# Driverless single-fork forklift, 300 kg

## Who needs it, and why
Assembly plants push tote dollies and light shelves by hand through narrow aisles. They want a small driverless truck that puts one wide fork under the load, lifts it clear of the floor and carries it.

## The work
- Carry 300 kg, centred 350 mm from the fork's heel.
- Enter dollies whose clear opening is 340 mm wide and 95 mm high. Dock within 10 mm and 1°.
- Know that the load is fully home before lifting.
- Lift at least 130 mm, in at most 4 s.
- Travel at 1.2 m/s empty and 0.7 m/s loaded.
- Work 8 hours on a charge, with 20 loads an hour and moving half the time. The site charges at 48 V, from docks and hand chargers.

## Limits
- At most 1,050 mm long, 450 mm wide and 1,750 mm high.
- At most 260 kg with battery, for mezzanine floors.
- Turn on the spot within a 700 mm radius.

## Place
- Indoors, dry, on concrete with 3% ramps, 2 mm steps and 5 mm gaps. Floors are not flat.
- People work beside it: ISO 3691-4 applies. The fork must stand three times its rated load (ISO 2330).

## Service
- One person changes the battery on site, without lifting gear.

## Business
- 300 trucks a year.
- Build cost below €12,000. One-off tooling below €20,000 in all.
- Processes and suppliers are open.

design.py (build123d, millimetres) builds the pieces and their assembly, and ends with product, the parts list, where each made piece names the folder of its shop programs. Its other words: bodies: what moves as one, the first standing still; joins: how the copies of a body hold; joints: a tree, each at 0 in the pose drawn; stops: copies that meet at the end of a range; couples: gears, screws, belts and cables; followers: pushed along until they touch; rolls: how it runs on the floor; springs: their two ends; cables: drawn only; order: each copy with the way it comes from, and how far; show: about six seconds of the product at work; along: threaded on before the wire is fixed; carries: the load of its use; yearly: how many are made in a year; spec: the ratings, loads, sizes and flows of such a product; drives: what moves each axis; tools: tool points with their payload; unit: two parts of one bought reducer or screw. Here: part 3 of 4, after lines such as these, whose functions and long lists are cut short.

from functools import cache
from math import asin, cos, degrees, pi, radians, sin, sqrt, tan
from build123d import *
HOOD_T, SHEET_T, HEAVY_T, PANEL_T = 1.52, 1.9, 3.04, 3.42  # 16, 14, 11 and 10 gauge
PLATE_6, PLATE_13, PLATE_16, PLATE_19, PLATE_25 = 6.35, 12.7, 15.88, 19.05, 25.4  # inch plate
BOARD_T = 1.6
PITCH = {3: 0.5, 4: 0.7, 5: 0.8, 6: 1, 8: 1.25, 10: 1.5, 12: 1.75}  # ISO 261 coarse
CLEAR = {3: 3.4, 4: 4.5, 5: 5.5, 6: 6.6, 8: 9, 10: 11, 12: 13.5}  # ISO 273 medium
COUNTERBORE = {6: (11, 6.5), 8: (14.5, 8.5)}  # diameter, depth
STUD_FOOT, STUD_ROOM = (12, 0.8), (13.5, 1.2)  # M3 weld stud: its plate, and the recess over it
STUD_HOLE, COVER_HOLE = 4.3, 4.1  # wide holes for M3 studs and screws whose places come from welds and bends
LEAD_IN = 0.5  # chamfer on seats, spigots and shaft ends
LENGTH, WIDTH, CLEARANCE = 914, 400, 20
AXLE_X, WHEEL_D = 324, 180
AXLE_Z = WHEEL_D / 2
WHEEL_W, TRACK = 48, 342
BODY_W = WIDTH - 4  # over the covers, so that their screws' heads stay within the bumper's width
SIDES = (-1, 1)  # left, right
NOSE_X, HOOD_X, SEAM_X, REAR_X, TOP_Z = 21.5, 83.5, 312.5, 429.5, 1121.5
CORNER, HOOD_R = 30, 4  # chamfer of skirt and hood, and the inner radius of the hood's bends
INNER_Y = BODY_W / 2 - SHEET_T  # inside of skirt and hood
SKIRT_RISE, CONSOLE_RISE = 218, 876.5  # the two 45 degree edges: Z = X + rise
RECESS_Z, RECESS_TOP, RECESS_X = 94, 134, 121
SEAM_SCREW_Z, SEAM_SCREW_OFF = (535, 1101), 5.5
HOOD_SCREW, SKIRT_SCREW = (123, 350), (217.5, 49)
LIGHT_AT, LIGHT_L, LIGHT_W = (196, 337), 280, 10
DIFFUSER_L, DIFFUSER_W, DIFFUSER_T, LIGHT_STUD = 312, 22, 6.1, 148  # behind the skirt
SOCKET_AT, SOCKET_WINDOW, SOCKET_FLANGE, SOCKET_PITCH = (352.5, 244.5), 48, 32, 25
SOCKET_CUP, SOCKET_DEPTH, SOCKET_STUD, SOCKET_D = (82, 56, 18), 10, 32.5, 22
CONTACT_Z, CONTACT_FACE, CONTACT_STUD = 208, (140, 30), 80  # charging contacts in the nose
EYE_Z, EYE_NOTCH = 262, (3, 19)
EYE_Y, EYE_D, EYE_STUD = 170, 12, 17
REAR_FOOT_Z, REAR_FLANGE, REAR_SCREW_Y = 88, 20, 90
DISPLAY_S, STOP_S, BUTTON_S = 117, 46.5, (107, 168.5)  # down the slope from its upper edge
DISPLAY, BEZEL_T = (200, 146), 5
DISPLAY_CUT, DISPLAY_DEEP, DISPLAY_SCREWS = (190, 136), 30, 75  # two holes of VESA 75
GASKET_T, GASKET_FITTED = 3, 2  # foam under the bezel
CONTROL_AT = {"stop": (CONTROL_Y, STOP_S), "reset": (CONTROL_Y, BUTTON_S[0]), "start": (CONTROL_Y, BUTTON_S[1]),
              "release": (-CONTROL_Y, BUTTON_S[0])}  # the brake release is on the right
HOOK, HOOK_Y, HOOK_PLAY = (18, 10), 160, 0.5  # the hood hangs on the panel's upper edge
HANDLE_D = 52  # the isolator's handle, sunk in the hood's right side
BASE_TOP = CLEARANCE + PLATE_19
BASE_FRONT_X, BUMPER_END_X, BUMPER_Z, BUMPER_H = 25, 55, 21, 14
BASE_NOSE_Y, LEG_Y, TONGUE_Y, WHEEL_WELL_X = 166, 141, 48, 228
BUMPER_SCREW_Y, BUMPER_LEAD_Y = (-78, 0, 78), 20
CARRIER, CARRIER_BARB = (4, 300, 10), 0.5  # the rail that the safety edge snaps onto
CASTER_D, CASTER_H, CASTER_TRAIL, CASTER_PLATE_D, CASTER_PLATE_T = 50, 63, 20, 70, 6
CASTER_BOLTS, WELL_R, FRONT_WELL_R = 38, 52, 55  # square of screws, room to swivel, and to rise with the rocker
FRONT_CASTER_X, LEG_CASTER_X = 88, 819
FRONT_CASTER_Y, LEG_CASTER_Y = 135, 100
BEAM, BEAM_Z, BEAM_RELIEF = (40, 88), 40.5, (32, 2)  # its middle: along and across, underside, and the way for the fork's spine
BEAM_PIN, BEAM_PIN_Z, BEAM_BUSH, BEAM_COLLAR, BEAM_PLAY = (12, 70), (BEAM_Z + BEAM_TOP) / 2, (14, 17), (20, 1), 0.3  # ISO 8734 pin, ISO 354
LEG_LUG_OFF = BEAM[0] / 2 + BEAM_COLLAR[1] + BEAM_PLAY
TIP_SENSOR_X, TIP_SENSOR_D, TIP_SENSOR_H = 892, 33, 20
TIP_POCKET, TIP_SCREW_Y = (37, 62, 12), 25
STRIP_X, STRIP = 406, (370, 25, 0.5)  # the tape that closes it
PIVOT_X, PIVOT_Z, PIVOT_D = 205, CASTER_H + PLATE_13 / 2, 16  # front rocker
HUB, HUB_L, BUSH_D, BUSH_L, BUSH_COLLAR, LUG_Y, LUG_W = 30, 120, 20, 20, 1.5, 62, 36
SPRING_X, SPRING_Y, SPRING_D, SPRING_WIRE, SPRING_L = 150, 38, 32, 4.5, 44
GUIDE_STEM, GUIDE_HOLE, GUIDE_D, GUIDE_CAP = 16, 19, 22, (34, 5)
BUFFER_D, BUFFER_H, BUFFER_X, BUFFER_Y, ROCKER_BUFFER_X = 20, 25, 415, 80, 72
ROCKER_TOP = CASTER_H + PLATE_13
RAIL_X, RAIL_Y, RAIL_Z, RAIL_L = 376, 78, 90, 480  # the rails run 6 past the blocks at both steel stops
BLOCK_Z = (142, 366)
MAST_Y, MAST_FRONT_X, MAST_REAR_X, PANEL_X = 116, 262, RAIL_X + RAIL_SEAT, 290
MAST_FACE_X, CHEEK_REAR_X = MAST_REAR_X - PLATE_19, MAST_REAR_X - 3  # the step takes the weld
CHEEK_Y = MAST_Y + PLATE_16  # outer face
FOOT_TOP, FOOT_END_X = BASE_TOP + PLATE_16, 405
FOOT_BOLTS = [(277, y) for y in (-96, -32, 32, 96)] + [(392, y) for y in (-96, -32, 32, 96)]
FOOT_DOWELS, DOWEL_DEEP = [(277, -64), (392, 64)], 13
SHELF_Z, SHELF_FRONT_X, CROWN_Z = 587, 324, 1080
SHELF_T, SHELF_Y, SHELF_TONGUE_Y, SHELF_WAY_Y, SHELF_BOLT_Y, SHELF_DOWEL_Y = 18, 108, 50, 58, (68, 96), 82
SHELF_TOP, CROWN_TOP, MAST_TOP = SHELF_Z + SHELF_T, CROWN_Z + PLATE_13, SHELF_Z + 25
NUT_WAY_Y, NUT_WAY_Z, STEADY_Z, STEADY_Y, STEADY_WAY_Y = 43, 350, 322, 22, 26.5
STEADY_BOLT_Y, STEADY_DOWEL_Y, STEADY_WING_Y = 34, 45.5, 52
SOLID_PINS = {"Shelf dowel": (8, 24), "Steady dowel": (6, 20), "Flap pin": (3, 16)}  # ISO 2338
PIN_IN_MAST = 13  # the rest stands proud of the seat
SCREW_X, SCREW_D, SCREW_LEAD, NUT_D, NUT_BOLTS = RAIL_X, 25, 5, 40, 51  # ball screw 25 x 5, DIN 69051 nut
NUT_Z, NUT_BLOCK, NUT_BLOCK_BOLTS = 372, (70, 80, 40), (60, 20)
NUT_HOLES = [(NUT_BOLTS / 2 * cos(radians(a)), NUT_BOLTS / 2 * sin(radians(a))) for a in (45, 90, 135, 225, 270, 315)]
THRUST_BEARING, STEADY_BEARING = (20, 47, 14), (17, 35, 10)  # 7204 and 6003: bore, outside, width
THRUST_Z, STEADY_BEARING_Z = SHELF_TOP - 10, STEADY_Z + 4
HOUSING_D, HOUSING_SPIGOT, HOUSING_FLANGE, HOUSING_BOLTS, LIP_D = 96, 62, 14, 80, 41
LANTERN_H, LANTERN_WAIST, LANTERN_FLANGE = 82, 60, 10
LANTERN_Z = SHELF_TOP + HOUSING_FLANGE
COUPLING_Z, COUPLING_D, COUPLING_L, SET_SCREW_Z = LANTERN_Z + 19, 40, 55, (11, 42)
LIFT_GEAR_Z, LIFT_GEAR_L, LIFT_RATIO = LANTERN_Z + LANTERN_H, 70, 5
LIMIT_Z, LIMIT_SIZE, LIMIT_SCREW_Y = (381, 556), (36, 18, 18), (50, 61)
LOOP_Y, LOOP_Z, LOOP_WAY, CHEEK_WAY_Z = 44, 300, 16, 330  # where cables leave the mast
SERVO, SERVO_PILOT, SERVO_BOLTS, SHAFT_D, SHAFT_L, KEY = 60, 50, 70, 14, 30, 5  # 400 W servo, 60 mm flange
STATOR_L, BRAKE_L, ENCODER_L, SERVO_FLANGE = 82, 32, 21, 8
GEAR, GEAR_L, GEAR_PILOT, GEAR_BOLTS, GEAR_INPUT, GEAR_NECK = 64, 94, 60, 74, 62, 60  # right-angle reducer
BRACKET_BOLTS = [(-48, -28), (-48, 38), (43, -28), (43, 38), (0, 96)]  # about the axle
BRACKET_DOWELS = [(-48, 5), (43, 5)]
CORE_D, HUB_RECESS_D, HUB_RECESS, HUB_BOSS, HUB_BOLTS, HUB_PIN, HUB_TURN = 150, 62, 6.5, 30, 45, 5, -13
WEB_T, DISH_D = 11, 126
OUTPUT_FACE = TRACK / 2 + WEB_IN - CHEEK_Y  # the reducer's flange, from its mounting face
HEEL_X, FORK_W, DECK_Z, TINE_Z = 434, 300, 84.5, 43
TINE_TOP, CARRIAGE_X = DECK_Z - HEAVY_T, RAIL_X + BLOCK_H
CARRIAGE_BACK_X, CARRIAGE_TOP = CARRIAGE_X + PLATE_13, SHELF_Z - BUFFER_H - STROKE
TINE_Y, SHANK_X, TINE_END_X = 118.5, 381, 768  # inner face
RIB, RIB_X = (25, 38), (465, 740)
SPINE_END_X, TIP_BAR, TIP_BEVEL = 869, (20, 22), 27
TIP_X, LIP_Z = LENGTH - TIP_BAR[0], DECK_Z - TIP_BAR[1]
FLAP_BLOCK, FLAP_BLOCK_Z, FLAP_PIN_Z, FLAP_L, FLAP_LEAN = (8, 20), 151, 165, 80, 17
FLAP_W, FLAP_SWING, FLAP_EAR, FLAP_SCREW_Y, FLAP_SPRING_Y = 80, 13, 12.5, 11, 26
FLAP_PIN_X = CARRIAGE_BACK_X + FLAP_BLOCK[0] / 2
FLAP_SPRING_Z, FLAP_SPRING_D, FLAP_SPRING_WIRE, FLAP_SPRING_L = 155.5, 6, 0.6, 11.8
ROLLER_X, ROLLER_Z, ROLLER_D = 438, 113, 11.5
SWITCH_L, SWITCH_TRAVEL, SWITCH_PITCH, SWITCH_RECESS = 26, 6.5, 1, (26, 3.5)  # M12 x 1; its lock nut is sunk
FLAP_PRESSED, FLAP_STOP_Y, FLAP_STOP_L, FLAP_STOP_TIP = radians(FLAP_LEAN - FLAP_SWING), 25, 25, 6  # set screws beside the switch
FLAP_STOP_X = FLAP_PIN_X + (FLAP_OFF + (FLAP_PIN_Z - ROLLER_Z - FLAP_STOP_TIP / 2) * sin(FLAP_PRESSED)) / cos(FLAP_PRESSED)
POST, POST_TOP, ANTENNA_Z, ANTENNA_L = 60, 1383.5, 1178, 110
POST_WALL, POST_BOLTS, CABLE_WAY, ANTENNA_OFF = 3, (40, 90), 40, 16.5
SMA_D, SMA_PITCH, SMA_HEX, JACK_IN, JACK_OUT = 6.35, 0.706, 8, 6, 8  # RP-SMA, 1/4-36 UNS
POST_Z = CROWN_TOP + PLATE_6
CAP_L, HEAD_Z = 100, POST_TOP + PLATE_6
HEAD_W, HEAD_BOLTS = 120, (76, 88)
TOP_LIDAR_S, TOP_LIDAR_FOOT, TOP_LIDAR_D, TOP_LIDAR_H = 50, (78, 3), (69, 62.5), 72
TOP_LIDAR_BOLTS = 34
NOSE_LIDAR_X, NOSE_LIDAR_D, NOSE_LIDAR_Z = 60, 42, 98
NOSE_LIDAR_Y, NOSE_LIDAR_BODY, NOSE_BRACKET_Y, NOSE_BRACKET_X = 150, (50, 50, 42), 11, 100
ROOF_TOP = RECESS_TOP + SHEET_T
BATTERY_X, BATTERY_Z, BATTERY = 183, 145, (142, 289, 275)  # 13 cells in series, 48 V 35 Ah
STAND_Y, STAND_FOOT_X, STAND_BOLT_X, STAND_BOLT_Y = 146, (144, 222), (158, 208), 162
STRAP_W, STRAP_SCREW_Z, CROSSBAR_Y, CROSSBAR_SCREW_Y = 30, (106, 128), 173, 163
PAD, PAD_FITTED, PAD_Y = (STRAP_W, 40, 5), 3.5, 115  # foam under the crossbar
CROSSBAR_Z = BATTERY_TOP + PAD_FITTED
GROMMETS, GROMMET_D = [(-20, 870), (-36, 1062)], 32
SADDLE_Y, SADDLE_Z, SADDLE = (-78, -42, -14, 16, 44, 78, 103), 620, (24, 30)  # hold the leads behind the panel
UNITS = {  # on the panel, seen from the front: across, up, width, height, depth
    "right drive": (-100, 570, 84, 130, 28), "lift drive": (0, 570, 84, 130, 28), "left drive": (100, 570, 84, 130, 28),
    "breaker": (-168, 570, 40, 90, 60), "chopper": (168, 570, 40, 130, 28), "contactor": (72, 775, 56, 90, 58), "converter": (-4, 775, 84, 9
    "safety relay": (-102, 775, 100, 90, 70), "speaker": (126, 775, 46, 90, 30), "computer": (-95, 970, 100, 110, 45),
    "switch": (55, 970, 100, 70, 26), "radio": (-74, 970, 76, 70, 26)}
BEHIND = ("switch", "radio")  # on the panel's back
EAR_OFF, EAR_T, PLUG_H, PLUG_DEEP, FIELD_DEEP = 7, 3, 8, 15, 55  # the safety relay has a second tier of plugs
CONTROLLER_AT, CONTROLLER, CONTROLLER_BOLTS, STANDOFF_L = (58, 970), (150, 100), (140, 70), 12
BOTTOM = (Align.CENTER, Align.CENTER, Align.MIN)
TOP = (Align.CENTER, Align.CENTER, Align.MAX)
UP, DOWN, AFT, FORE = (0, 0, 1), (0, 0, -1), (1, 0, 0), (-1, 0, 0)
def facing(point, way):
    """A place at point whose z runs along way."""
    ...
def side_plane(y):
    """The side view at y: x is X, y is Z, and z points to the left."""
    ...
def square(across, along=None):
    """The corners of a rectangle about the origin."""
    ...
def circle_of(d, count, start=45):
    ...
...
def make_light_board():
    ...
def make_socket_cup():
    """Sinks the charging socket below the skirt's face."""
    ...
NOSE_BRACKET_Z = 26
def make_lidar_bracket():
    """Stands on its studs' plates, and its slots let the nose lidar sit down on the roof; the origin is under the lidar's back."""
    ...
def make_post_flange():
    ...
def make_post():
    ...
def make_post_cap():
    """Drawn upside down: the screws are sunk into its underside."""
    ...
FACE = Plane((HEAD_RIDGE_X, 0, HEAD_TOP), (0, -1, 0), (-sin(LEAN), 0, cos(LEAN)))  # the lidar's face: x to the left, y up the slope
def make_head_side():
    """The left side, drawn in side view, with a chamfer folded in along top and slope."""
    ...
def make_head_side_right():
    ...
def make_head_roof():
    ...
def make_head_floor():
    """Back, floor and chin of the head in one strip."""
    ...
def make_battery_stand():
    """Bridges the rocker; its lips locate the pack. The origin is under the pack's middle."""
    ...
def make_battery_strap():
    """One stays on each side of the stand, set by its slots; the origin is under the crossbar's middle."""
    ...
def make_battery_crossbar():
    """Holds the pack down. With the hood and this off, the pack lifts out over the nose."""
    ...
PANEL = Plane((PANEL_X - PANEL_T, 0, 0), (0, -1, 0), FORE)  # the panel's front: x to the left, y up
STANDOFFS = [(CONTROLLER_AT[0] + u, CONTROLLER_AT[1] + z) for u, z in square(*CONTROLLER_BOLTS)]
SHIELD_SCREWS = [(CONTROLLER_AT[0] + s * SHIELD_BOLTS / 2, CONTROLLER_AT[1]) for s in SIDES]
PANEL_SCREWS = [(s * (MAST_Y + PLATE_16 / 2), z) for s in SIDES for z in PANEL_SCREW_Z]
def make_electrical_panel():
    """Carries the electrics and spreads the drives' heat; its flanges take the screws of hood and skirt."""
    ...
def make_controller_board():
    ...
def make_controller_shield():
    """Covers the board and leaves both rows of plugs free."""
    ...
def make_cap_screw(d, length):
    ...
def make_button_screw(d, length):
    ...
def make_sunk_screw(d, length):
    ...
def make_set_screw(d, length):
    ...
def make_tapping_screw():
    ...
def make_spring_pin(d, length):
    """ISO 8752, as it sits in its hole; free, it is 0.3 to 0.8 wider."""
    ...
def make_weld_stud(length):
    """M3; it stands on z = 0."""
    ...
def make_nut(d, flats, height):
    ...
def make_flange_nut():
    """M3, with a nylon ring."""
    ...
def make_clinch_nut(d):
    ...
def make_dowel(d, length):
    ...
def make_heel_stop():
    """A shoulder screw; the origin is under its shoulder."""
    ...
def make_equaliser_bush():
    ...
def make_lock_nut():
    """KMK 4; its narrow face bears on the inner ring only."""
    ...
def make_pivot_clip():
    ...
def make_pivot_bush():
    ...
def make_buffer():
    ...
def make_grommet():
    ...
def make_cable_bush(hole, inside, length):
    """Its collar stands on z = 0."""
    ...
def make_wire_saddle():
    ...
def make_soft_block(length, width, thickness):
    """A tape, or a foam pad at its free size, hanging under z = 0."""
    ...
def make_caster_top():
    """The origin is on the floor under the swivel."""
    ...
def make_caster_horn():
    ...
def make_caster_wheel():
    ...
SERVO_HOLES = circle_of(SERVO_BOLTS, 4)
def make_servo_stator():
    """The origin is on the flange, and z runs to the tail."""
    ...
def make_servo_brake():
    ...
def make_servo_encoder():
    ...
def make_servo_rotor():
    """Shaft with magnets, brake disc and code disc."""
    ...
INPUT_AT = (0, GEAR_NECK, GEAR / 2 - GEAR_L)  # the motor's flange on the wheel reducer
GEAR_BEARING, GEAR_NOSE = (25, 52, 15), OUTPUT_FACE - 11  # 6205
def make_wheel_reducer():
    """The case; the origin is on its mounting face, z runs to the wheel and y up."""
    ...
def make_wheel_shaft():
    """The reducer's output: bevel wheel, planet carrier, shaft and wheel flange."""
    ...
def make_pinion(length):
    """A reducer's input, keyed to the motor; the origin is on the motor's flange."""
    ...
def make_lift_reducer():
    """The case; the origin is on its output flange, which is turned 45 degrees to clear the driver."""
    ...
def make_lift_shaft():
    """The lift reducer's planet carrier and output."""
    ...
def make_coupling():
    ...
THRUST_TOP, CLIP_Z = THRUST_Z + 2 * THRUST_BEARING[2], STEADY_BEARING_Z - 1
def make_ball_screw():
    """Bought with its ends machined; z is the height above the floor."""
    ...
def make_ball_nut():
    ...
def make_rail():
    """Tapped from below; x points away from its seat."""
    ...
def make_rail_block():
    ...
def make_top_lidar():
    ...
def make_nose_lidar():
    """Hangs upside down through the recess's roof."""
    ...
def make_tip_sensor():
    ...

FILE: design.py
def carrier_section():
    """In side view, about the bumper's mid-height: a barbed head on a neck."""
    front, high, barb = BASE_FRONT_X - CARRIER[0], CARRIER[2] / 2, BASE_FRONT_X - 1.5
    half = [(front, high - 1), (front + 1.5, high), (barb, high), (barb, high - CARRIER_BARB), (BASE_FRONT_X, high - CARRIER_BARB)]
    profile(*half, *[(x, -z) for x, z in reversed(half)])


@cache
def make_bumper_carrier():
    with BuildPart() as part:
        with BuildSketch(Plane.XZ):
            carrier_section()
        extrude(amount=CARRIER[1] / 2, both=True)
        bore([facing((BASE_FRONT_X, y, 0), AFT) for y in (*BUMPER_SCREW_Y, BUMPER_LEAD_Y)], CLEAR[4], CARRIER[0])
    return part.part


BUMPER_GROOVE_X = BASE_FRONT_X - CARRIER[0] - 2.5  # room for the carrier's screws


@cache
def make_bumper():
    """Pressure-sensitive edge, moulded to the nose. Its back snaps over the carrier."""
    horn = CORNER - 2
    with BuildPart() as part:
        with BuildSketch():
            profile((0, -158, 50), (42, -WIDTH / 2, 20), (70, -WIDTH / 2), (70, WIDTH / 2), (42, WIDTH / 2, 20), (0, 158, 50))
        extrude(amount=BUMPER_H / 2, both=True)
        fillet([e for e in part.edges().filter_by(Plane.XY) if e.center().X < 69], BUMPER_H / 2 - 1)
        with BuildSketch():
            profile((BASE_FRONT_X, 0), (BASE_FRONT_X, BASE_NOSE_Y), (BASE_FRONT_X + horn, BASE_NOSE_Y + horn), (BUMPER_END_X, BASE_NOSE_Y + horn), (BUMPER_END_X, WIDTH), (80, WIDTH), (80, 0))
            mirror(about=Plane.XZ)
        extrude(amount=BUMPER_H, both=True, mode=Mode.SUBTRACT)
        with BuildSketch(Plane.XZ):
            carrier_section()
            with Locations((BUMPER_GROOVE_X, 0)):
                Rectangle(CARRIER[0], CARRIER[2] - 2, align=(Align.MIN, Align.CENTER))
        extrude(amount=CARRIER[1] / 2 + 1, both=True, mode=Mode.SUBTRACT)
    return part.part


@cache
def make_limit_switch():
    """Senses the nut block from its end; the origin is under that end."""
    with BuildPart() as part:
        Box(*LIMIT_SIZE, align=(Align.MIN, Align.CENTER, Align.MIN))
        bore([(y - NUT_WAY_Y, 0, LIMIT_SIZE[2]) for y in LIMIT_SCREW_Y], CLEAR[3], LIMIT_SIZE[2])
    return part.part


@cache
def make_load_switch():
    """Threaded all along, with its socket in the tail. It is screwed in from the rear, tail first, and its lock nut clocks the roller; the origin is on the carriage's rear face."""
    with BuildPart() as part:
        Cylinder(6, SWITCH_L, align=TOP)
        chamfer(part.edges().group_by(Axis.Z)[0], LEAD_IN)
        bore([(0, 0, 0)], 7.05, 4)
        bore([(0, 0, -4)], 9.05, 6 + SWITCH_TRAVEL)
    return part.part


@cache
def make_switch_plunger():
    reach = ROLLER_X - CARRIAGE_BACK_X
    with BuildPart() as part:
        with BuildSketch(Plane.XZ):
            profile((0, -10), (4.5, -10), (4.5, -4), (3.5, -4), (3.5, reach - 2), (0, reach - 2))
        revolve(axis=Axis.Z)
        with Locations(facing((0, 0, reach), AFT)):
            Cylinder(ROLLER_D / 2, 3)
    return part.part


@cache
def make_photo_sensor():
    """The origin is on the cover's inner face, and z points through it."""
    with BuildPart() as part:
        with BuildSketch():
            RectangleRounded(16, 2 * EYE_STUD + 16, 3)
            holes([(0, s * EYE_STUD) for s in SIDES], STUD_HOLE)
        extrude(amount=-3)
        Box(16, 20, 24, align=TOP)
        Cylinder(EYE_D / 2, SHEET_T, align=BOTTOM)
        bore([(0, s * EYE_STUD, 0) for s in SIDES], *STUD_ROOM)
    return part.part


@cache
def make_antenna_jack():
    """Screwed into the post's wall, pigtail first; z points out of the post."""
    with BuildPart() as part:
        with Locations((0, 0, -JACK_IN)):
            Cylinder(SMA_D / 2, JACK_IN + JACK_OUT, align=BOTTOM)
        with BuildSketch():
            RegularPolygon(SMA_HEX / 2, 6, major_radius=False)
        extrude(amount=2)
    return part.part


@cache
def make_antenna_nut():
    """Captive on the antenna's stem: it turns while the rod stands upright, and clamps it to the jack."""
    with BuildPart() as part:
        with BuildSketch(Plane.XY.offset(2.5)):
            RegularPolygon(SMA_HEX / 2, 6, major_radius=False)
            holes([(0, 0)], 4.05)
        extrude(amount=JACK_OUT)
        bore([(0, 0, JACK_OUT + 1)], SMA_D, JACK_OUT)
    return part.part


@cache
def make_antenna():
    """Elbow rod antenna; the origin is on the post's face."""
    with BuildPart() as part:
        with BuildSketch(Plane.XY.offset(ANTENNA_OFF)):
            profile((0, -5.5), (5.5, -5.5), (5.5, 60), (2.5, 90), (2.5, ANTENNA_L, 1.5), (0, ANTENNA_L))
        revolve(axis=Axis((0, 0, ANTENNA_OFF), (0, 1, 0)))
        with Locations((0, 0, JACK_OUT)):
            Cylinder(2, ANTENNA_OFF - JACK_OUT, align=BOTTOM)
            Cylinder(2.7, 1, align=BOTTOM)
    return part.part


@cache
def make_display():
    with BuildPart() as part:
        with BuildSketch(Plane.XY.offset(BEZEL_T)):
            RectangleRounded(*DISPLAY, 4)
        extrude(amount=GASKET_FITTED - BEZEL_T)
        with Locations((0, 0, BEZEL_T)):
            Box(*DISPLAY_CUT, BEZEL_T + DISPLAY_DEEP, align=TOP)
        with Locations((0, 0, BEZEL_T)):
            Box(154, 86, 0.8, align=TOP, mode=Mode.SUBTRACT)
        bore([facing((s * DISPLAY_SCREWS / 2, 0, -DISPLAY_DEEP), DOWN) for s in SIDES], 4, 9)
    return part.part


@cache
def make_display_gasket():
    """Stuck round the console's opening, at its free thickness; the yoke squeezes it by a third."""
    with BuildPart() as part:
        with BuildSketch():
            RectangleRounded(*DISPLAY, 4)
            Rectangle(DISPLAY_CUT[0] + 1, DISPLAY_CUT[1] + 1, mode=Mode.SUBTRACT)
        extrude(amount=GASKET_T)
    return part.part


STOP_DEEP, BUTTON_DEEP = 40, 25


@cache
def make_stop_button():
    with BuildPart() as part:
        with BuildSketch(Plane.XZ):
            profile((0, 29.5), (20, 29, 2), (20, 25), (14.5, 23), (14.5, 13), (13, 13), (13, 5), (15, 5), (15, 0), (11, 0), (11, -14), (10, -14), (10, -STOP_DEEP), (0, -STOP_DEEP))
        revolve(axis=Axis.Z)
        bore([(*point, 22) for point in circle_of(31, 8, 22.5)], 4, 9)  # flutes under the mushroom
    return part.part


@cache
def make_push_button():
    with BuildPart() as part:
        with BuildSketch(Plane.XZ):
            profile((0, 1.6), (8.5, 1.6), (8.5, 2), (11, 2), (12.5, 0.6), (12.5, 0), (11, 0), (11, -14), (9, -14), (9, -BUTTON_DEEP), (0, -BUTTON_DEEP))
        revolve(axis=Axis.Z)
    return part.part


SOCKET_L = 28


@cache
def make_charge_socket():
    with BuildPart() as part:
        with BuildSketch():
            RectangleRounded(SOCKET_FLANGE, SOCKET_FLANGE, 1.5)
            holes(square(SOCKET_PITCH), 3.2)
        extrude(amount=3)
        Cylinder(SOCKET_D / 2, SOCKET_L, align=TOP)
        with BuildSketch():
            RectangleRounded(24, 18, 3)  # its spring lid
        extrude(amount=5)
    return part.part


CONTACT_DEEP, CONTACT_PAD = 16, (54, 22, 4)


@cache
def make_contact_block():
    """The origin is on the skirt's inner face, and z points inward."""
    with BuildPart() as part:
        with BuildSketch():
            RectangleRounded(2 * CONTACT_STUD + 18, CONTACT_FACE[1] + 4, 3)
            holes([(s * CONTACT_STUD, 0) for s in SIDES], STUD_HOLE)
        extrude(amount=3)
        with BuildSketch(Plane.XY.offset(-SHEET_T)):
            RectangleRounded(*CONTACT_FACE, 3)
        extrude(amount=CONTACT_DEEP + SHEET_T)
        bore([facing((s * CONTACT_STUD, 0, 0), DOWN) for s in SIDES], *STUD_ROOM)
        with Locations(*[(s * CONTACT_FACE[0] / 4, 0, -SHEET_T) for s in SIDES]):
            add(make_contact_pad(), mode=Mode.SUBTRACT)
    return part.part


@cache
def make_contact_pad():
    with BuildPart() as part:
        Box(*CONTACT_PAD, align=BOTTOM)
        with Locations((0, 0, CONTACT_PAD[2] / 2)):
            Box(CONTACT_PAD[0] + 4, CONTACT_PAD[1] + 2, CONTACT_PAD[2] / 2, align=BOTTOM)
    return part.part


# ================================================================ bought: battery and switchgear
BATTERY_PLUGS, BATTERY_PLUG_H = {"power": (45, 100), "socket": (45, -40), "contacts": (-45, -100), "wake": (-45, -40), "bus": (45, -100)}, 12


@cache
def make_battery():
    with BuildPart() as part:
        Box(*BATTERY, align=BOTTOM)
        fillet(part.edges(), 4)
        with Locations(*[(*point, BATTERY[2]) for point in BATTERY_PLUGS.values()]):
            Box(18, 30, BATTERY_PLUG_H, align=BOTTOM)
        with Locations(*[(-BATTERY[0] / 2, s * 70, BATTERY[2] - 40) for s in SIDES]):
            Box(30, 90, 24, mode=Mode.SUBTRACT)  # grips
    return part.part


def cased(unit):
    """A unit's case with two ears, and a row of keyed plugs to each side of them. Gives its width, height and depth."""
    _, _, wide, high, deep = UNITS[unit]
    with BuildSketch() as ears:
        SlotCenterToCenter(high + 2 * EAR_OFF, 12, rotation=90)
        holes([(0, s * (high / 2 + EAR_OFF)) for s in SIDES], CLEAR[3])
    extrude(ears.sketch, amount=EAR_T)
    Box(wide, high, deep, align=BOTTOM)
    tiers = (PLUG_DEEP, FIELD_DEEP) if unit == "safety relay" else (PLUG_DEEP,)
    with Locations(*[(s * (wide / 4 + 3), 0, tier) for s in SIDES for tier in tiers]):
        Box(wide / 2 - 8, high + 2 * PLUG_H, 14)
    return wide, high, deep


def ribbed(wide, high, deep):
    with Locations((0, 0, deep)):
        with GridLocations(8, 0, int(wide // 8) - 1, 1):
            Box(4, high, 5, align=TOP, mode=Mode.SUBTRACT)

@cache
def make_finned_unit(unit):
    """Servo drive, brake chopper, converter or computer."""
    with BuildPart() as part:
        ribbed(*cased(unit))
    return part.part


@cache
def make_plain_unit(unit):
    """Contactor, safety relay, network switch or radio."""
    with BuildPart() as part:
        wide, high, deep = cased(unit)
        with Locations((0, 0, deep)):
            Box(wide - 12, high - 24, 1, align=TOP, mode=Mode.SUBTRACT)
    return part.part


@cache
def make_breaker():
    """Its rotary handle lies in a cup that reaches to the hood's right side, and takes a padlock."""
    reach = INNER_Y - 1 + UNITS["breaker"][0]
    with BuildPart() as part:
        _, _, deep = cased("breaker")
        with Locations(facing((-reach, 0, deep / 2), FORE)):
            Cylinder(HANDLE_D / 2 + 3, reach, align=TOP)
            Cylinder(HANDLE_D / 2 - 1, 18, align=TOP, mode=Mode.SUBTRACT)
        with Locations((-reach, 0, deep / 2)):
            Box(reach, HANDLE_D - 12, 9, align=(Align.MIN, Align.CENTER, Align.CENTER))
        bore([(8 - reach, 12, deep / 2 + 4.5)], 6, 9)
    return part.part


@cache
def make_speaker():
    with BuildPart() as part:
        wide, _, deep = cased("speaker")
        with Locations((0, 0, deep)):
            Cone(6, wide / 2 - 3, 8, align=TOP, mode=Mode.SUBTRACT)
    return part.part


# ================================================================ places
def on(place, points, z=0.0):
    """Places at points of another place, at height z above it."""
    return [place * Pos(*point, z) for point in points]


def outward(side, x, y, z):
    """A place on that side of the truck: z points outward and y up."""
    return Plane((x, side * y, z), (-side, 0, 0), (0, side, 0)).location


def rear_view(x):
    return Plane.YZ.offset(x).location


def level(z):
    return Pos(0, 0, z)


OVER = Rot(180, 0, 0)
CORNERS = {"front left": (FRONT_CASTER_X, -FRONT_CASTER_Y), "front right": (FRONT_CASTER_X, FRONT_CASTER_Y),
           "leg left": (LEG_CASTER_X, -LEG_CASTER_Y), "leg right": (LEG_CASTER_X, LEG_CASTER_Y)}
CASTERS = on(level(0), CORNERS.values())
GEARS = [outward(s, AXLE_X, CHEEK_Y, AXLE_Z) for s in SIDES]
HUBS = [gear * Rot(0, 0, HUB_TURN) for gear in GEARS]
WHEELS = [hub * Pos(0, 0, TRACK / 2 - CHEEK_Y) for hub in HUBS]
MOTOR_Y = CHEEK_Y + INPUT_AT[2]
SERVOS = [*[Pos(AXLE_X, s * MOTOR_Y, AXLE_Z + GEAR_NECK) for s in SIDES], Pos(SCREW_X, 0, LIFT_GEAR_Z + LIFT_GEAR_L)]
SCREW = Pos(SCREW_X, 0, 0)
CARRIAGE = rear_view(CARRIAGE_X)
FLAP_PIN = Plane((FLAP_PIN_X, 0, FLAP_PIN_Z), (0, 1, 0), (cos(radians(FLAP_LEAN)), 0, sin(radians(FLAP_LEAN)))).location
SWITCH = rear_view(CARRIAGE_BACK_X) * Pos(0, ROLLER_Z)
LIGHTS = [outward(s, LIGHT_AT[0], INNER_Y - DIFFUSER_T, LIGHT_AT[1]) * Rot(0, 0, 90 + 45 * s) for s in SIDES]
CUP = outward(-1, SOCKET_AT[0], INNER_Y - SOCKET_CUP[2], SOCKET_AT[1])
SOCKET = CUP * Pos(0, 0, SOCKET_CUP[2] - SOCKET_DEPTH)
CONTACTS = rear_view(NOSE_X + SHEET_T) * Pos(0, CONTACT_Z)
EYES = [rear_view(REAR_X - SHEET_T) * Pos(s * EYE_Y, EYE_Z) for s in SIDES]
LIMITS = [Plane((MAST_FACE_X, NUT_WAY_Y, z), (0, 1, 0), FORE).location for z in LIMIT_Z]
SCREEN = SLOPE.location * Pos(0, -DISPLAY_S)
CONTROLS = on(SLOPE.location, [(-y, -s) for y, s in CONTROL_AT.values()])
EQUALISER = Pos(LEG_CASTER_X, 0, BEAM_PIN_Z)
ANTENNAS = [outward(s, AXLE_X, POST / 2, ANTENNA_Z) for s in SIDES]
TOP_LIDAR = FACE.location * Pos(0, -TOP_LIDAR_S)
NOSE_LIDARS = [Pos(NOSE_LIDAR_X, s * NOSE_LIDAR_Y, ROOF_TOP) for s in SIDES]
NOSE_BRACKETS = [lidar * Pos(NOSE_LIDAR_BODY[0] / 2, 0, STUD_FOOT[1]) for lidar in NOSE_LIDARS]
TIP_SENSOR = Pos(TIP_SENSOR_X, 0, BASE_TOP - TIP_POCKET[2])
NOSE_TOP = Plane((NOSE_X + SHEET_T, 0, NOSE_X + SHEET_T + SKIRT_RISE), (1, 0, 1), (-1, 0, 1)).offset(-SHEET_T).location
BOARD = PANEL.location * Pos(*CONTROLLER_AT, STANDOFF_L - PANEL_T)


def unit_place(unit):
    return PANEL.location * Pos(*UNITS[unit][:2]) * (Pos(0, 0, -PANEL_T) * Rot(0, 180, 0) if unit in BEHIND else Pos())


def sunk(d, thickness):
    """The floor of a counterbore."""
    return thickness - COUNTERBORE[d][1]


LIGHT_STUDS, CUP_STUDS, CONTACT_STUDS = ([(s * x, 0) for s in SIDES] for x in (LIGHT_STUD, SOCKET_STUD, CONTACT_STUD))
EYE_STUDS = [(0, s * EYE_STUD) for s in SIDES]
BRACKET_STUDS = [(NOSE_BRACKET_X, s * NOSE_LIDAR_Y + k * NOSE_BRACKET_Y) for s in SIDES for k in SIDES]
CROSSBAR = Pos(BATTERY_X, 0, CROSSBAR_Z)
CROSSBAR_SCREWS = [(0, s * CROSSBAR_SCREW_Y) for s in SIDES]
PINS = {"Mast dowel": (10, 24), "Bracket dowel": (6, 24), "Wheel dowel": (HUB_PIN, 16)}
STUDS = {"Light stud": 14, "Cup stud": 25, "Short stud": 8}  # lengths
AT = {  # the places of fasteners and of other pieces with many copies
    "Caster screw": [place for caster in CASTERS for place in on(caster, square(CASTER_BOLTS), CASTER_H + sunk(6, PLATE_13))],
    "Buffer": [Pos(ROCKER_BUFFER_X, 0, BASE_TOP), *[Pos(BUFFER_X, s * BUFFER_Y, BASE_TOP) for s in SIDES], *[Pos(BUFFER_X, s * BUFFER_Y, SHELF_Z) * OVER for s in SIDES]],
    "Guide screw": on(level(BASE_TOP + GUIDE_SEAT + GUIDE_CAP[1]), [(SPRING_X, s * SPRING_Y) for s in SIDES]),
    "Tip sensor screw": on(TIP_SENSOR, [(0, s * TIP_SCREW_Y) for s in SIDES], 3),
    "Mast dowel": on(level(BASE_TOP - DOWEL_DEEP + 0.5), FOOT_DOWELS),
    "Mast bolt": on(level(FOOT_TOP), FOOT_BOLTS),
    "Rail screw": [facing((MAST_FACE_X, s * RAIL_Y, z), FORE) for s in SIDES for z in RAIL_SCREW_Z],
    "Nut screw": on(SCREW * level(NUT_Z - 10) * OVER, NUT_HOLES),
    "Steady screw": [facing((SCREW_X + STEADY_Y, s * STEADY_BOLT_Y, STEADY_BOLT_Z), AFT) for s in SIDES],
    "Steady dowel": [facing((SCREW_X - PIN_IN_MAST, s * STEADY_DOWEL_Y, STEADY_BOLT_Z), AFT) for s in SIDES],
    "Shelf screw": [facing((MAST_FACE_X, s * y, SHELF_BOLT_Z), FORE) for s in SIDES for y in SHELF_BOLT_Y],
    "Shelf dowel": [facing((SCREW_X - PIN_IN_MAST, s * SHELF_DOWEL_Y, SHELF_BOLT_Z), AFT) for s in SIDES],
    "Coupling screw": [facing((SCREW_X - SHAFT_D / 2 - 12, 0, COUPLING_Z + z), FORE) for z in SET_SCREW_Z],
    "Housing screw": on(SCREW, circle_of(HOUSING_BOLTS, 4), LANTERN_Z + LANTERN_FLANGE),
    "Flange screw": [*[place for servo in SERVOS for place in on(servo, SERVO_HOLES, SERVO_FLANGE)], *on(SCREW, circle_of(SERVO_BOLTS, 4, 0), LIFT_GEAR_Z + SERVO_FLANGE)],
    "Limit screw": [place for limit in LIMITS for place in on(limit, [(y - NUT_WAY_Y, 0) for y in LIMIT_SCREW_Y], LIMIT_SIZE[2])],
    "Bracket dowel": [outward(s, AXLE_X + x, CHEEK_Y - 12, AXLE_Z + z) for s in SIDES for x, z in BRACKET_DOWELS],
    "Bracket screw": [outward(s, AXLE_X + x, CHEEK_Y + PLATE_13, AXLE_Z + z) for s in SIDES for x, z in BRACKET_BOLTS],
    "Reducer screw": [place for gear in GEARS for place in on(gear, circle_of(GEAR_BOLTS, 4), PLATE_13)],
    "Wheel dowel": [place for hub in HUBS for place in on(hub, HUB_PINS, OUTPUT_FACE - 8)],
    "Wheel screw": [place for hub in HUBS for place in on(hub, HUB_HOLES, OUTPUT_FACE + WEB_T)],
    "Heel stop": on(CARRIAGE, HEEL_STOPS, PLATE_13),
    "Carriage screw": on(CARRIAGE, BLOCK_SCREWS + NUT_BLOCK_SCREWS, sunk(8, PLATE_13)),
    "Deck screw": on(level(DECK_Z), DECK_SCREWS),
    "Hinge screw": [facing((CARRIAGE_X, y, z), FORE) for y, z in FLAP_SCREWS],
    "Flap pin": [outward(s, FLAP_PIN_X, FLAP_BLOCK_L / 2 - 11.5, FLAP_PIN_Z) for s in SIDES],
    "Flap stop": [facing((FLAP_STOP_X, y, z), AFT) for y, z in FLAP_STOPS],
    "Flap stop nut": on(CARRIAGE, FLAP_STOPS, PLATE_13),
    "Cable bush": [*[outward(s, AXLE_X, CHEEK_Y, CHEEK_WAY_Z) for s in SIDES], Pos(AXLE_X, 0, CROWN_Z) * OVER, Pos(AXLE_X, 0, HEAD_Z)],
    "Wire saddle": on(rear_view(PANEL_X), [(y, SADDLE_Z) for y in SADDLE_Y]),
    "Stand screw": on(level(BASE_TOP + HEAVY_T), [(x, s * STAND_BOLT_Y) for x in STAND_BOLT_X for s in SIDES]),
    "Strap screw": [outward(s, BATTERY_X, STAND_Y + HEAVY_T, z) for s in SIDES for z in STRAP_SCREW_Z],
    "Strap nut": [*[outward(s, BATTERY_X, STAND_Y - HEAVY_T, z) * OVER for s in SIDES for z in STRAP_SCREW_Z], *[place * OVER for place in on(CROSSBAR, CROSSBAR_SCREWS, -HEAVY_T)]],
    "Crossbar screw": on(CROSSBAR, CROSSBAR_SCREWS, PLATE_6),
    "Unit screw": [*[place for unit in UNITS for place in on(unit_place(unit), [(0, s * (UNITS[unit][3] / 2 + EAR_OFF)) for s in SIDES], EAR_T)], *on(PANEL.location, SHIELD_SCREWS, HOOD_T)],
    "Standoff": on(PANEL.location, STANDOFFS, -PANEL_T),
    "Board screw": on(BOARD, square(*CONTROLLER_BOLTS), BOARD_T),
    "Panel screw": on(PANEL.location, PANEL_SCREWS),
    "Post screw": on(Pos(AXLE_X, 0, POST_Z), square(*POST_BOLTS)),
    "Head screw": on(Pos(AXLE_X, 0, POST_TOP) * OVER, square(*HEAD_BOLTS)),
    "Head nut": on(Pos(AXLE_X, 0, HEAD_Z + SHEET_T), square(*HEAD_BOLTS)),
    "Top lidar screw": on(TOP_LIDAR * OVER, square(TOP_LIDAR_BOLTS), SHEET_T),
    "Nose lidar screw": [lidar * facing((NOSE_LIDAR_BODY[0] / 2 + SHEET_T, s * NOSE_BRACKET_Y, NOSE_BRACKET_Z), AFT) for lidar in NOSE_LIDARS for s in SIDES],
    "Light stud": [place for light in LIGHTS for place in on(light * OVER, LIGHT_STUDS, -DIFFUSER_T)],
    "Cup stud": on(CUP * OVER, CUP_STUDS, -SOCKET_CUP[2]),
    "Short stud": [*on(CONTACTS, CONTACT_STUDS), *[place for eye in EYES for place in on(eye * OVER, EYE_STUDS)], *on(level(ROOF_TOP), BRACKET_STUDS)],
    "Stud nut": [*[place for light in LIGHTS for place in on(light * OVER, LIGHT_STUDS, BOARD_T)], *on(CUP * OVER, CUP_STUDS), *on(CONTACTS, CONTACT_STUDS, 3),
                 *[place for eye in EYES for place in on(eye * OVER, EYE_STUDS, 3)], *on(level(ROOF_TOP + STUD_FOOT[1] + SHEET_T), BRACKET_STUDS)],
    "Socket screw": on(SOCKET, square(SOCKET_PITCH), 3),
    "Bumper screw": [facing((BASE_FRONT_X - CARRIER[0], y, BUMPER_Z + BUMPER_H / 2), FORE) for y in BUMPER_SCREW_Y],
    "Skirt screw": [outward(s, x, BODY_W / 2, z) for s in SIDES for x, z in (SKIRT_SCREW, *[(SEAM_X + SEAM_SCREW_OFF, z) for z in SEAM_SCREW_Z])],
    "Hood screw": [outward(s, x, INNER_Y + HOOD_T, z) for s in SIDES for x, z in (HOOD_SCREW, *[(SEAM_X - SEAM_SCREW_OFF, z + 1) for z in SEAM_SCREW_Z])],
    "Rear screw": on(rear_view(REAR_X), [(s * REAR_SCREW_Y, z) for s in SIDES for z in REAR_SCREW_Z]),
    "Yoke screw": on(SCREEN * OVER, [(s * DISPLAY_SCREWS / 2, 0) for s in SIDES], DISPLAY_DEEP + HOOD_T),
}

if __name__ == "__main__":
    assembly = Compound(children=[
        level(CLEARANCE) * make_base_plate(),  # Base plate-1
        *[rear_view(LEG_CASTER_X + x) * Pos(0, BEAM_PIN_Z) * make_leg_lug() for x in (-LEG_LUG_OFF - PLATE_13, LEG_LUG_OFF)],  # Leg lug
        EQUALISER * make_equaliser(),  # Equaliser-1
        *[EQUALISER * facing((s * BEAM[0] / 2, 0, 0), (s, 0, 0)) * make_equaliser_bush() for s in SIDES],  # Equaliser bush
        EQUALISER * facing((-BEAM_PIN[1] / 2, 0, 0), AFT) * make_dowel(*BEAM_PIN),  # Equaliser pin-1
        *[Pos(LEG_CASTER_X, s * LEG_CASTER_Y, CASTER_H) * Rot(0, 0, 90 - 90 * s) * make_caster_plate() for s in SIDES],  # Caster plate
        *[outward(s, PIVOT_X, LUG_Y, PIVOT_Z) * make_rocker_lug() for s in SIDES],  # Rocker lug
        *[side_plane(y).location * Pos(*SKIRT_SCREW) * make_skirt_tab() for y in (PLATE_6 - INNER_Y, INNER_Y)],  # Skirt tab
        *[place * make_caster_top() for place in CASTERS],  # Caster top
        *[place * make_caster_horn() for place in CASTERS],  # Caster horn
        *[place * outward(-1, CASTER_TRAIL, 0, CASTER_D / 2) * make_caster_wheel() for place in CASTERS],  # Caster wheel
        *[place * make_cap_screw(6, 12) for place in AT["Caster screw"]],  # Caster screw
        level(CASTER_H) * make_rocker_plate(),  # Rocker plate-1
        outward(-1, PIVOT_X, 0, PIVOT_Z) * make_rocker_hub(),  # Rocker hub-1
        *[outward(s, PIVOT_X, HUB_L / 2, PIVOT_Z) * make_pivot_bush() for s in SIDES],  # Pivot bush
        outward(-1, PIVOT_X, 0, PIVOT_Z) * make_rocker_pin(),  # Rocker pin-1
        *[outward(s, PIVOT_X, PIN_GROOVE + 0.025, PIVOT_Z) * Rot(0, 0, -90) * make_pivot_clip() for s in SIDES],  # Pivot clip
        *[Pos(SPRING_X, s * SPRING_Y, ROCKER_TOP) * make_rocker_spring() for s in SIDES],  # Rocker spring
        *[Pos(SPRING_X, s * SPRING_Y, BASE_TOP) * make_spring_guide() for s in SIDES],  # Spring guide
        *[place * make_cap_screw(8, 100) for place in AT["Guide screw"]],  # Guide screw
        *[place * make_buffer() for place in AT["Buffer"]],  # Buffer
        TIP_SENSOR * make_tip_sensor(),  # Tip sensor-1
        *[place * make_cap_screw(3, 8) for place in AT["Tip sensor screw"]],  # Tip sensor screw
        Pos(STRIP_X + STRIP[0] / 2, 0, BASE_TOP + STRIP[2]) * make_soft_block(*STRIP),  # Groove strip-1

        level(BASE_TOP) * make_mast_foot(),  # Mast foot-1
        *[side_plane(y).location * make_mast_cheek() for y in (-MAST_Y, CHEEK_Y)],  # Mast cheek
        rear_view(MAST_FACE_X) * make_mast_plate(),  # Mast plate-1
        SCREW * level(SHELF_Z) * make_mast_shelf(),  # Mast shelf-1
        *[place * make_dowel(*SOLID_PINS["Shelf dowel"]) for place in AT["Shelf dowel"]],  # Shelf dowel
        *[place * make_cap_screw(8, 30) for place in AT["Shelf screw"]],  # Shelf screw
        Pos(AXLE_X, 0, CROWN_Z) * make_mast_crown(),  # Mast crown-1
        *[place * make_spring_pin(*PINS["Mast dowel"]) for place in AT["Mast dowel"]],  # Mast dowel
        *[place * make_cap_screw(12, 30) for place in AT["Mast bolt"]],  # Mast bolt
        *[Pos(RAIL_X, s * RAIL_Y, RAIL_Z) * make_rail() for s in SIDES],  # Rail
        *[Pos(RAIL_X, s * RAIL_Y, z) * make_rail_block() for s in SIDES for z in BLOCK_Z],  # Rail block
        *[place * make_button_screw(6, 25) for place in AT["Rail screw"]],  # Rail screw
        SCREW * make_ball_screw(),  # Ball screw-1
        SCREW * level(NUT_Z) * make_ball_nut(),  # Ball nut-1
        SCREW * level(NUT_Z) * make_nut_block(),  # Nut block-1
        *[place * make_cap_screw(6, 20) for place in AT["Nut screw"]],  # Nut screw
        SCREW * level(STEADY_Z) * make_steady_block(),  # Steady block-1
        SCREW * level(STEADY_BEARING_Z) * make_ring(STEADY_BEARING[0], 22.7, STEADY_BEARING[2]),  # Steady inner ring-1
        SCREW * level(STEADY_BEARING_Z) * make_ring(22.8, *STEADY_BEARING[1:]),  # Steady outer ring-1
        SCREW * level(CLIP_Z) * make_ring(16.2, 21, 1),  # Steady circlip-1
        *[place * make_cap_screw(8, 35) for place in AT["Steady screw"]],  # Steady screw
        *[place * make_dowel(*SOLID_PINS["Steady dowel"]) for place in AT["Steady dowel"]],  # Steady dowel
        SCREW * level(SHELF_TOP) * make_bearing_housing(),  # Bearing housing-1
        *[SCREW * level(THRUST_Z + k * THRUST_BEARING[2]) * make_ring(THRUST_BEARING[0], 31, THRUST_BEARING[2]) for k in (0, 1)],  # Thrust inner ring
        *[SCREW * level(THRUST_Z + k * THRUST_BEARING[2]) * make_ring(31.1, *THRUST_BEARING[1:]) for k in (0, 1)],  # Thrust outer ring
        SCREW * level(THRUST_TOP) * make_lock_nut(),  # Lock nut-1
        SCREW * level(COUPLING_Z) * make_coupling(),  # Coupling-1
        *[place * make_set_screw(5, 12) for place in AT["Coupling screw"]],  # Coupling screw
        SCREW * level(LANTERN_Z) * make_motor_lantern(),  # Motor lantern-1
        *[place * make_cap_screw(6, 40) for place in AT["Housing screw"]],  # Housing screw
        SCREW * level(LIFT_GEAR_Z) * make_lift_reducer(),  # Lift reducer-1
        SCREW * level(LIFT_GEAR_Z) * make_lift_shaft(),  # Lift shaft-1
        SERVOS[2] * make_pinion(LIFT_GEAR_L - 27),  # Lift pinion-1
        *[place * make_limit_switch() for place in LIMITS],  # Limit switch
        *[place * make_cap_screw(3, 25) for place in AT["Limit screw"]],  # Limit screw
        *[place * make_cable_bush(CABLE_WAY, CABLE_WAY - 3, 19) for place in AT["Cable bush"]],  # Cable bush
        facing((MAST_FACE_X, LOOP_Y, LOOP_Z), FORE) * make_cable_bush(LOOP_WAY, 4, PLATE_19),  # Relief grommet-1

        GEARS[0] * make_drive_bracket(),  # Drive bracket-1
        GEARS[1] * make_drive_bracket_right(),  # Drive bracket right-1
        *[place * make_spring_pin(*PINS["Bracket dowel"]) for place in AT["Bracket dowel"]],  # Bracket dowel
        *[place * make_sunk_screw(8, 25) for place in AT["Bracket screw"]],  # Bracket screw
        *[place * make_wheel_reducer() for place in GEARS],  # Wheel reducer
        *[gear * level(z) * make_ring(*GEAR_BEARING) for gear in GEARS for z in (-10, 14)],  # Output bearing
        *[gear * level(GEAR_NOSE - 7) * make_ring(*GEAR_BEARING[:2], 7) for gear in GEARS],  # Output seal
        *[place * make_wheel_shaft() for place in HUBS],  # Wheel shaft
        *[place * make_pinion(GEAR_NECK - 8) for place in SERVOS[:2]],  # Wheel pinion
        *[place * make_cap_screw(6, 25) for place in AT["Reducer screw"]],  # Reducer screw
        *[place * make_servo_stator() for place in SERVOS],  # Servo stator
        *[place * make_servo_rotor() for place in SERVOS],  # Servo rotor
        *[place * make_servo_brake() for place in SERVOS],  # Servo brake
        *[place * make_servo_encoder() for place in SERVOS],  # Servo encoder
        *[place * make_cap_screw(5, 16) for place in AT["Flange screw"]],  # Flange screw
        *[place * make_wheel_core() for place in WHEELS],  # Wheel core
        *[place * make_wheel_tread() for place in WHEELS],  # Wheel tread
        *[place * make_spring_pin(*PINS["Wheel dowel"]) for place in AT["Wheel dowel"]],  # Wheel dowel
        *[place * make_cap_screw(6, 20) for place in AT["Wheel screw"]],  # Wheel screw

        CARRIAGE * make_carriage_plate(),  # Carriage plate-1
        *[place * make_cap_screw(8, 16) for place in AT["Carriage screw"]],  # Carriage screw
        side_plane(-TINE_Y).location * make_tine(),  # Tine-1
        side_plane(TINE_Y).location * make_tine_right(),  # Tine right-1
        side_plane(PLATE_25 / 2).location * make_spine(),  # Spine-1
        Pos(RIB_X[0] + RIB[0] / 2, 0, TINE_TOP - RIB[1] / 2) * make_heel_rib(),  # Heel rib-1
        *[Pos(RIB_X[1] + RIB[0] / 2, s * (TINE_Y + PLATE_25 / 2) / 2, TINE_TOP - RIB[1] / 2) * make_toe_rib() for s in SIDES],  # Toe rib
        Pos(TIP_X + TIP_BAR[0] / 2, 0, DECK_Z - TIP_BAR[1] / 2) * make_tip_bar(),  # Tip bar-1
        *[place * make_heel_stop() for place in AT["Heel stop"]],  # Heel stop
        level(TINE_TOP) * make_deck(),  # Deck-1
        *[place * make_sunk_screw(4, 12) for place in AT["Deck screw"]],  # Deck screw
        rear_view(CARRIAGE_BACK_X) * Pos(0, FLAP_PIN_Z) * make_hinge_block(),  # Hinge block-1
        *[place * make_cap_screw(4, 20) for place in AT["Hinge screw"]],  # Hinge screw
        FLAP_PIN * make_flap(),  # Flap-1
        *[place * make_dowel(*SOLID_PINS["Flap pin"]) for place in AT["Flap pin"]],  # Flap pin
        *[rear_view(CARRIAGE_BACK_X) * Pos(s * FLAP_SPRING_Y, FLAP_SPRING_Z) * make_flap_spring() for s in SIDES],  # Flap spring
        *[place * make_set_screw(6, FLAP_STOP_L) for place in AT["Flap stop"]],  # Flap stop
        *[place * make_nut(6, 10, 3) for place in AT["Flap stop nut"]],  # Flap stop nut
        SWITCH * make_load_switch(),  # Load switch-1
        SWITCH * make_switch_plunger(),  # Switch plunger-1
        SWITCH * level(-SWITCH_RECESS[1]) * make_nut(12, 17, 3),  # Switch nut-1

        Pos(BATTERY_X, 0, BATTERY_Z) * make_battery_stand(),  # Battery stand-1
        *[place * make_cap_screw(6, 20) for place in AT["Stand screw"]],  # Stand screw
        Pos(BATTERY_X, 0, BATTERY_Z) * make_battery(),  # Battery-1
        *[CROSSBAR * Rot(0, 0, 90 - 90 * s) * make_battery_strap() for s in SIDES],  # Battery strap

        *[place * make_clinch_nut(5) for place in AT["Strap nut"]],  # Strap nut
        *[place * make_cap_screw(5, 8) for place in AT["Strap screw"]],  # Strap screw
        CROSSBAR * make_battery_crossbar(),  # Battery crossbar-1
        *[CROSSBAR * Pos(0, s * PAD_Y) * make_soft_block(*PAD) for s in SIDES],  # Battery pad
        *[place * make_cap_screw(5, 12) for place in AT["Crossbar screw"]],  # Crossbar screw
        PANEL.location * make_electrical_panel(),  # Electrical panel-1
        *[place * make_cap_screw(5, 12) for place in AT["Panel screw"]],  # Panel screw
        *[place * make_grommet() for place in on(PANEL.location, GROMMETS)],  # Grommet
        *[place * make_wire_saddle() for place in AT["Wire saddle"]],  # Wire saddle
        *[unit_place(unit) * make_finned_unit("lift drive") for unit in ("left drive", "right drive", "lift drive")],  # Servo drive
        unit_place("breaker") * make_breaker(),  # Breaker-1
        unit_place("chopper") * make_finned_unit("chopper"),  # Brake chopper-1
        unit_place("contactor") * make_plain_unit("contactor"),  # Contactor-1
        unit_place("converter") * make_finned_unit("converter"),  # Converter-1
        unit_place("safety relay") * make_plain_unit("safety relay"),  # Safety relay-1
        unit_place("speaker") * make_speaker(),  # Speaker-1
        unit_place("computer") * make_finned_unit("computer"),  # Computer-1
        unit_place("switch") * make_plain_unit("switch"),  # Network switch-1
        unit_place("radio") * make_plain_unit("radio"),  # Radio-1
        *[place * make_button_screw(3, 6) for place in AT["Unit screw"]],  # Unit screw
        *[place * make_ring(3, 4.2, STANDOFF_L) for place in AT["Standoff"]],  # Standoff
        BOARD * make_controller_board(),  # Controller board-1
        *[place * make_button_screw(3, 6) for place in AT["Board screw"]],  # Board screw
        PANEL.location * Pos(*CONTROLLER_AT) * make_controller_shield(),  # Controller shield-1

        Pos(AXLE_X, 0, CROWN_TOP) * make_post_flange(),  # Post flange-1
        Pos(AXLE_X, 0, POST_Z) * make_post(),  # Post-1
        Pos(AXLE_X, 0, HEAD_Z) * OVER * make_post_cap(),  # Post cap-1
        *[place * make_cap_screw(8, 16) for place in AT["Post screw"]],  # Post screw
        *[place * make_antenna_jack() for place in ANTENNAS],  # Antenna jack
        *[place * make_antenna_nut() for place in ANTENNAS],  # Antenna nut
        *[place * make_antenna() for place in ANTENNAS],  # Antenna
        make_head_floor(),  # Head floor-1
        *[place * make_clinch_nut(4) for place in AT["Head nut"]],  # Head nut
        outward(-1, 0, HEAD_W / 2 - SHEET_T, 0) * make_head_side(),  # Head side-1
        outward(1, 0, HEAD_W / 2 - SHEET_T, 0) * make_head_side_right(),  # Head side right-1
        make_head_roof(),  # Head roof-1
        *[place * make_sunk_screw(4, 12) for place in AT["Head screw"]],  # Head screw
        TOP_LIDAR * make_top_lidar(),  # Top lidar-1
        *[place * make_button_screw(4, 8) for place in AT["Top lidar screw"]],  # Top lidar screw

        make_skirt(),  # Skirt-1
        make_apron(),  # Apron-1
        NOSE_TOP * make_nose_top(),  # Nose top-1
        level(RECESS_Z - SHEET_T) * make_recess_floor(),  # Recess floor-1
        *[Pos(NOSE_X + SHEET_T, s * INNER_Y, RECESS_Z) * Rot(0, 0, -45 - 45 * s) * make_recess_wall() for s in SIDES],  # Recess wall
        level(RECESS_TOP) * make_recess_roof(),  # Recess roof-1
        *[side_plane(y).location * Pos(*HOOD_SCREW) * make_hood_tab() for y in (HEAVY_T - INNER_Y, INNER_Y)],  # Hood tab
        *[place * make_weld_stud(STUDS["Light stud"]) for place in AT["Light stud"]],  # Light stud
        *[place * make_weld_stud(STUDS["Cup stud"]) for place in AT["Cup stud"]],  # Cup stud
        *[place * make_weld_stud(STUDS["Short stud"]) for place in AT["Short stud"]],  # Short stud
        *[place * make_flange_nut() for place in AT["Stud nut"]],  # Stud nut
        *[place * make_diffuser() for place in LIGHTS],  # Diffuser
        *[place * level(-BOARD_T) * make_light_board() for place in LIGHTS],  # Light board
        CUP * make_socket_cup(),  # Socket cup-1
        SOCKET * make_charge_socket(),  # Charge socket-1
        *[place * make_tapping_screw() for place in AT["Socket screw"]],  # Socket screw
        CONTACTS * make_contact_block(),  # Contact block-1
        *[CONTACTS * Pos(s * CONTACT_FACE[0] / 4, 0, -SHEET_T) * make_contact_pad() for s in SIDES],  # Contact pad
        *[place * make_nose_lidar() for place in NOSE_LIDARS],  # Nose lidar
        *[place * make_lidar_bracket() for place in NOSE_BRACKETS],  # Lidar bracket
        *[place * make_cap_screw(3, 8) for place in AT["Nose lidar screw"]],  # Nose lidar screw
        *[place * make_button_screw(3, 6) for place in AT["Skirt screw"]],  # Skirt screw
        level(BUMPER_Z + BUMPER_H / 2) * make_bumper(),  # Bumper-1
        level(BUMPER_Z + BUMPER_H / 2) * make_bumper_carrier(),  # Bumper carrier-1
        *[place * make_button_screw(4, 12) for place in AT["Bumper screw"]],  # Bumper screw
        make_rear_cover(),  # Rear cover-1
        *[place * make_photo_sensor() for place in EYES],  # Photo sensor
        *[place * make_button_screw(3, 10) for place in AT["Rear screw"]],  # Rear screw
        make_hood(),  # Hood-1
        make_console(),  # Console-1
        *[side_plane(s * HOOK_Y + HEAVY_T / 2).location * Pos(PANEL_X + HOOK_PLAY, TOP_Z - HOOD_T) * make_hood_hook() for s in SIDES],  # Hood hook
        SCREEN * make_display(),  # Display-1
        SCREEN * make_display_gasket(),  # Display gasket-1
        SCREEN * level(-DISPLAY_DEEP - HOOD_T) * make_display_yoke(),  # Display yoke-1
        *[place * make_button_screw(4, 8) for place in AT["Yoke screw"]],  # Yoke screw
        CONTROLS[0] * make_stop_button(),  # Stop button-1
        *[place * make_push_button() for place in CONTROLS[1:]],  # Push button
        *[place * OVER * level(HOOD_T) * make_nut(22, 26, 4) for place in CONTROLS],  # Ring nut
        *[place * make_button_screw(3, 6) for place in AT["Hood screw"]],  # Hood screw
    ])


# ================================================================ the product
BLACK, GREY, ZINC = "#2b2b2b paint", "#6e7374 paint", "zinc steel"
S355, S235, DC01, DX51D, ALUMINIUM = "structural steel S355", "mild steel S235", "steel DC01", "galvanised steel DX51D", "aluminium 6061-T6"
MADE = {
    (S355, BLACK): ["Base plate", "Leg lug", "Equaliser", "Caster plate", "Rocker lug", "Skirt tab", "Rocker plate", "Rocker hub", "Mast foot", "Mast cheek", "Mast plate",
                    "Mast crown", "Carriage plate", "Tine", "Tine right", "Spine", "Heel rib", "Toe rib", "Tip bar", "Flap"],
    (S355, "blackened steel"): ["Drive bracket", "Drive bracket right"],
    (S355, ZINC): ["Mast shelf", "Steady block", "Nut block", "Battery crossbar"],
    ("steel S700MC", BLACK): ["Deck"],
    (S235, BLACK): ["Post flange", "Post", "Post cap"],
    (DC01, BLACK): ["Skirt", "Apron", "Nose top", "Recess floor", "Recess wall", "Recess roof", "Hood tab", "Rear cover", "Head floor", "Head side", "Head side right", "Head roof",
                    "Battery stand"],
    (DC01, GREY): ["Hood", "Console", "Hood hook"],
    (DX51D, ZINC): ["Battery strap", "Electrical panel", "Controller shield", "Display yoke", "Lidar bracket"],
    ("steel C45", ZINC): ["Rocker pin", "Spring guide", "Bearing housing"],
    ("cast iron", BLACK): ["Wheel core"],
    ("rubber", "#262626 rubber"): ["Wheel tread"],  # cast polyurethane, 93 Shore A
    (ALUMINIUM, "aluminium"): ["Motor lantern"],
    (ALUMINIUM, "black anodised aluminium"): ["Hinge block"],
    ("spring steel", "blackened steel"): ["Rocker spring", "Flap spring"],
    ("acrylic", "#10f0ff plastic"): ["Diffuser"],
    ("PETG", "#1c1c1c plastic"): ["Socket cup"],
    ("FR4", "green"): ["Controller board", "Light board"],
}
STANDARD = {
    "Caster screw": "ISO4762 M6x12", "Guide screw": "ISO4762 M8x100", "Tip sensor screw": "ISO4762 M3x8", "Mast bolt": "ISO4762 M12x30", "Rail screw": "ISO7380 M6x25",
    "Nut screw": "ISO4762 M6x20", "Steady screw": "ISO4762 M8x35", "Housing screw": "ISO4762 M6x40", "Limit screw": "ISO4762 M3x25", "Reducer screw": "ISO4762 M6x25",
    "Flange screw": "ISO4762 M5x16", "Carriage screw": "ISO4762 M8x16", "Shelf screw": "ISO4762 M8x30", "Hinge screw": "ISO4762 M4x20", "Stand screw": "ISO4762 M6x20",
    "Strap screw": "ISO4762 M5x8", "Strap nut": "CLINCH M5", "Crossbar screw": "ISO4762 M5x12", "Panel screw": "ISO4762 M5x12", "Unit screw": "ISO7380 M3x6",
    "Standoff": "STANDOFF M3x12", "Board screw": "ISO7380 M3x6", "Post screw": "ISO4762 M8x16", "Head nut": "CLINCH M4", "Top lidar screw": "ISO7380 M4x8",
    "Nose lidar screw": "ISO4762 M3x8", "Coupling screw": "ISO4026 M5x12", "Yoke screw": "ISO7380 M4x8", "Pivot clip": "DIN6799 12",
    "Steady inner ring": "BEARING 6003", "Steady outer ring": "BEARING 6003", **{name: f"ISO2338 {d}x{length}" for name, (d, length) in SOLID_PINS.items()},
}
BLACKENED = {
    "Bracket screw": "ISO10642 M8x25", "Deck screw": "ISO10642 M4x12", "Head screw": "ISO10642 M4x12", "Socket screw": "TAPPING 2.9x9.5", "Flap stop": "ISO4026 M6x25",
    "Flap stop nut": "ISO4035 M6", "Skirt screw": "ISO7380 M3x6", "Bumper screw": "ISO7380 M4x12", "Rear screw": "ISO7380 M3x10", "Hood screw": "ISO7380 M3x6",
}
CASTER = "low twin-wheel swivel caster 50 mm, cast nylon wheels, 300 kg, sealed bearings"
SERVO_MOTOR = "servo motor 48 V 400 W, 1.27 N m at 3000 rpm, with 24 V spring brake 2 N m and multiturn encoder with a second, isolated channel"
WHEEL_GEAR = "right-angle planetary reducer 20:1, flange output, 3 kN radial"
LIFT_GEAR = "planetary reducer 5:1, 60 mm frame"
GUIDE = "linear guide size 25, rail 480 tapped from below, flanged blocks with wipers"
BALL_SCREW = "ball screw 25 x 5, flanged nut with wipers, ends machined"
THRUST = "angular-contact ball bearing 7204 B, sealed"
PLUNGER_SWITCH = "roller plunger limit switch M12 x 1, 24 V, trips at 1 of its 6.5 mm"
ANTENNA = "elbow rod antenna 2.4 and 5 GHz, RP-SMA with captive coupling nut"
CHARGE_CONTACTS = "charging contact block, two poles, 60 V 40 A"


def bought(name, material, finish, grams, threads=()):
    return {"bought": name, "material": material, "finish": finish, "grams": grams, **({"threads": list(threads)} if threads else {})}


def thread(d, points, way, length, male=False, pitch=None):
    """Threads that run from points along way."""
    return [{"male": male, "d": d, "pitch": pitch or PITCH[d], "from": list(point), "to": list(Vector(*point) + Vector(way) * length)} for point in points]


def at_z(points, z):
    return [(*point, z) for point in points]
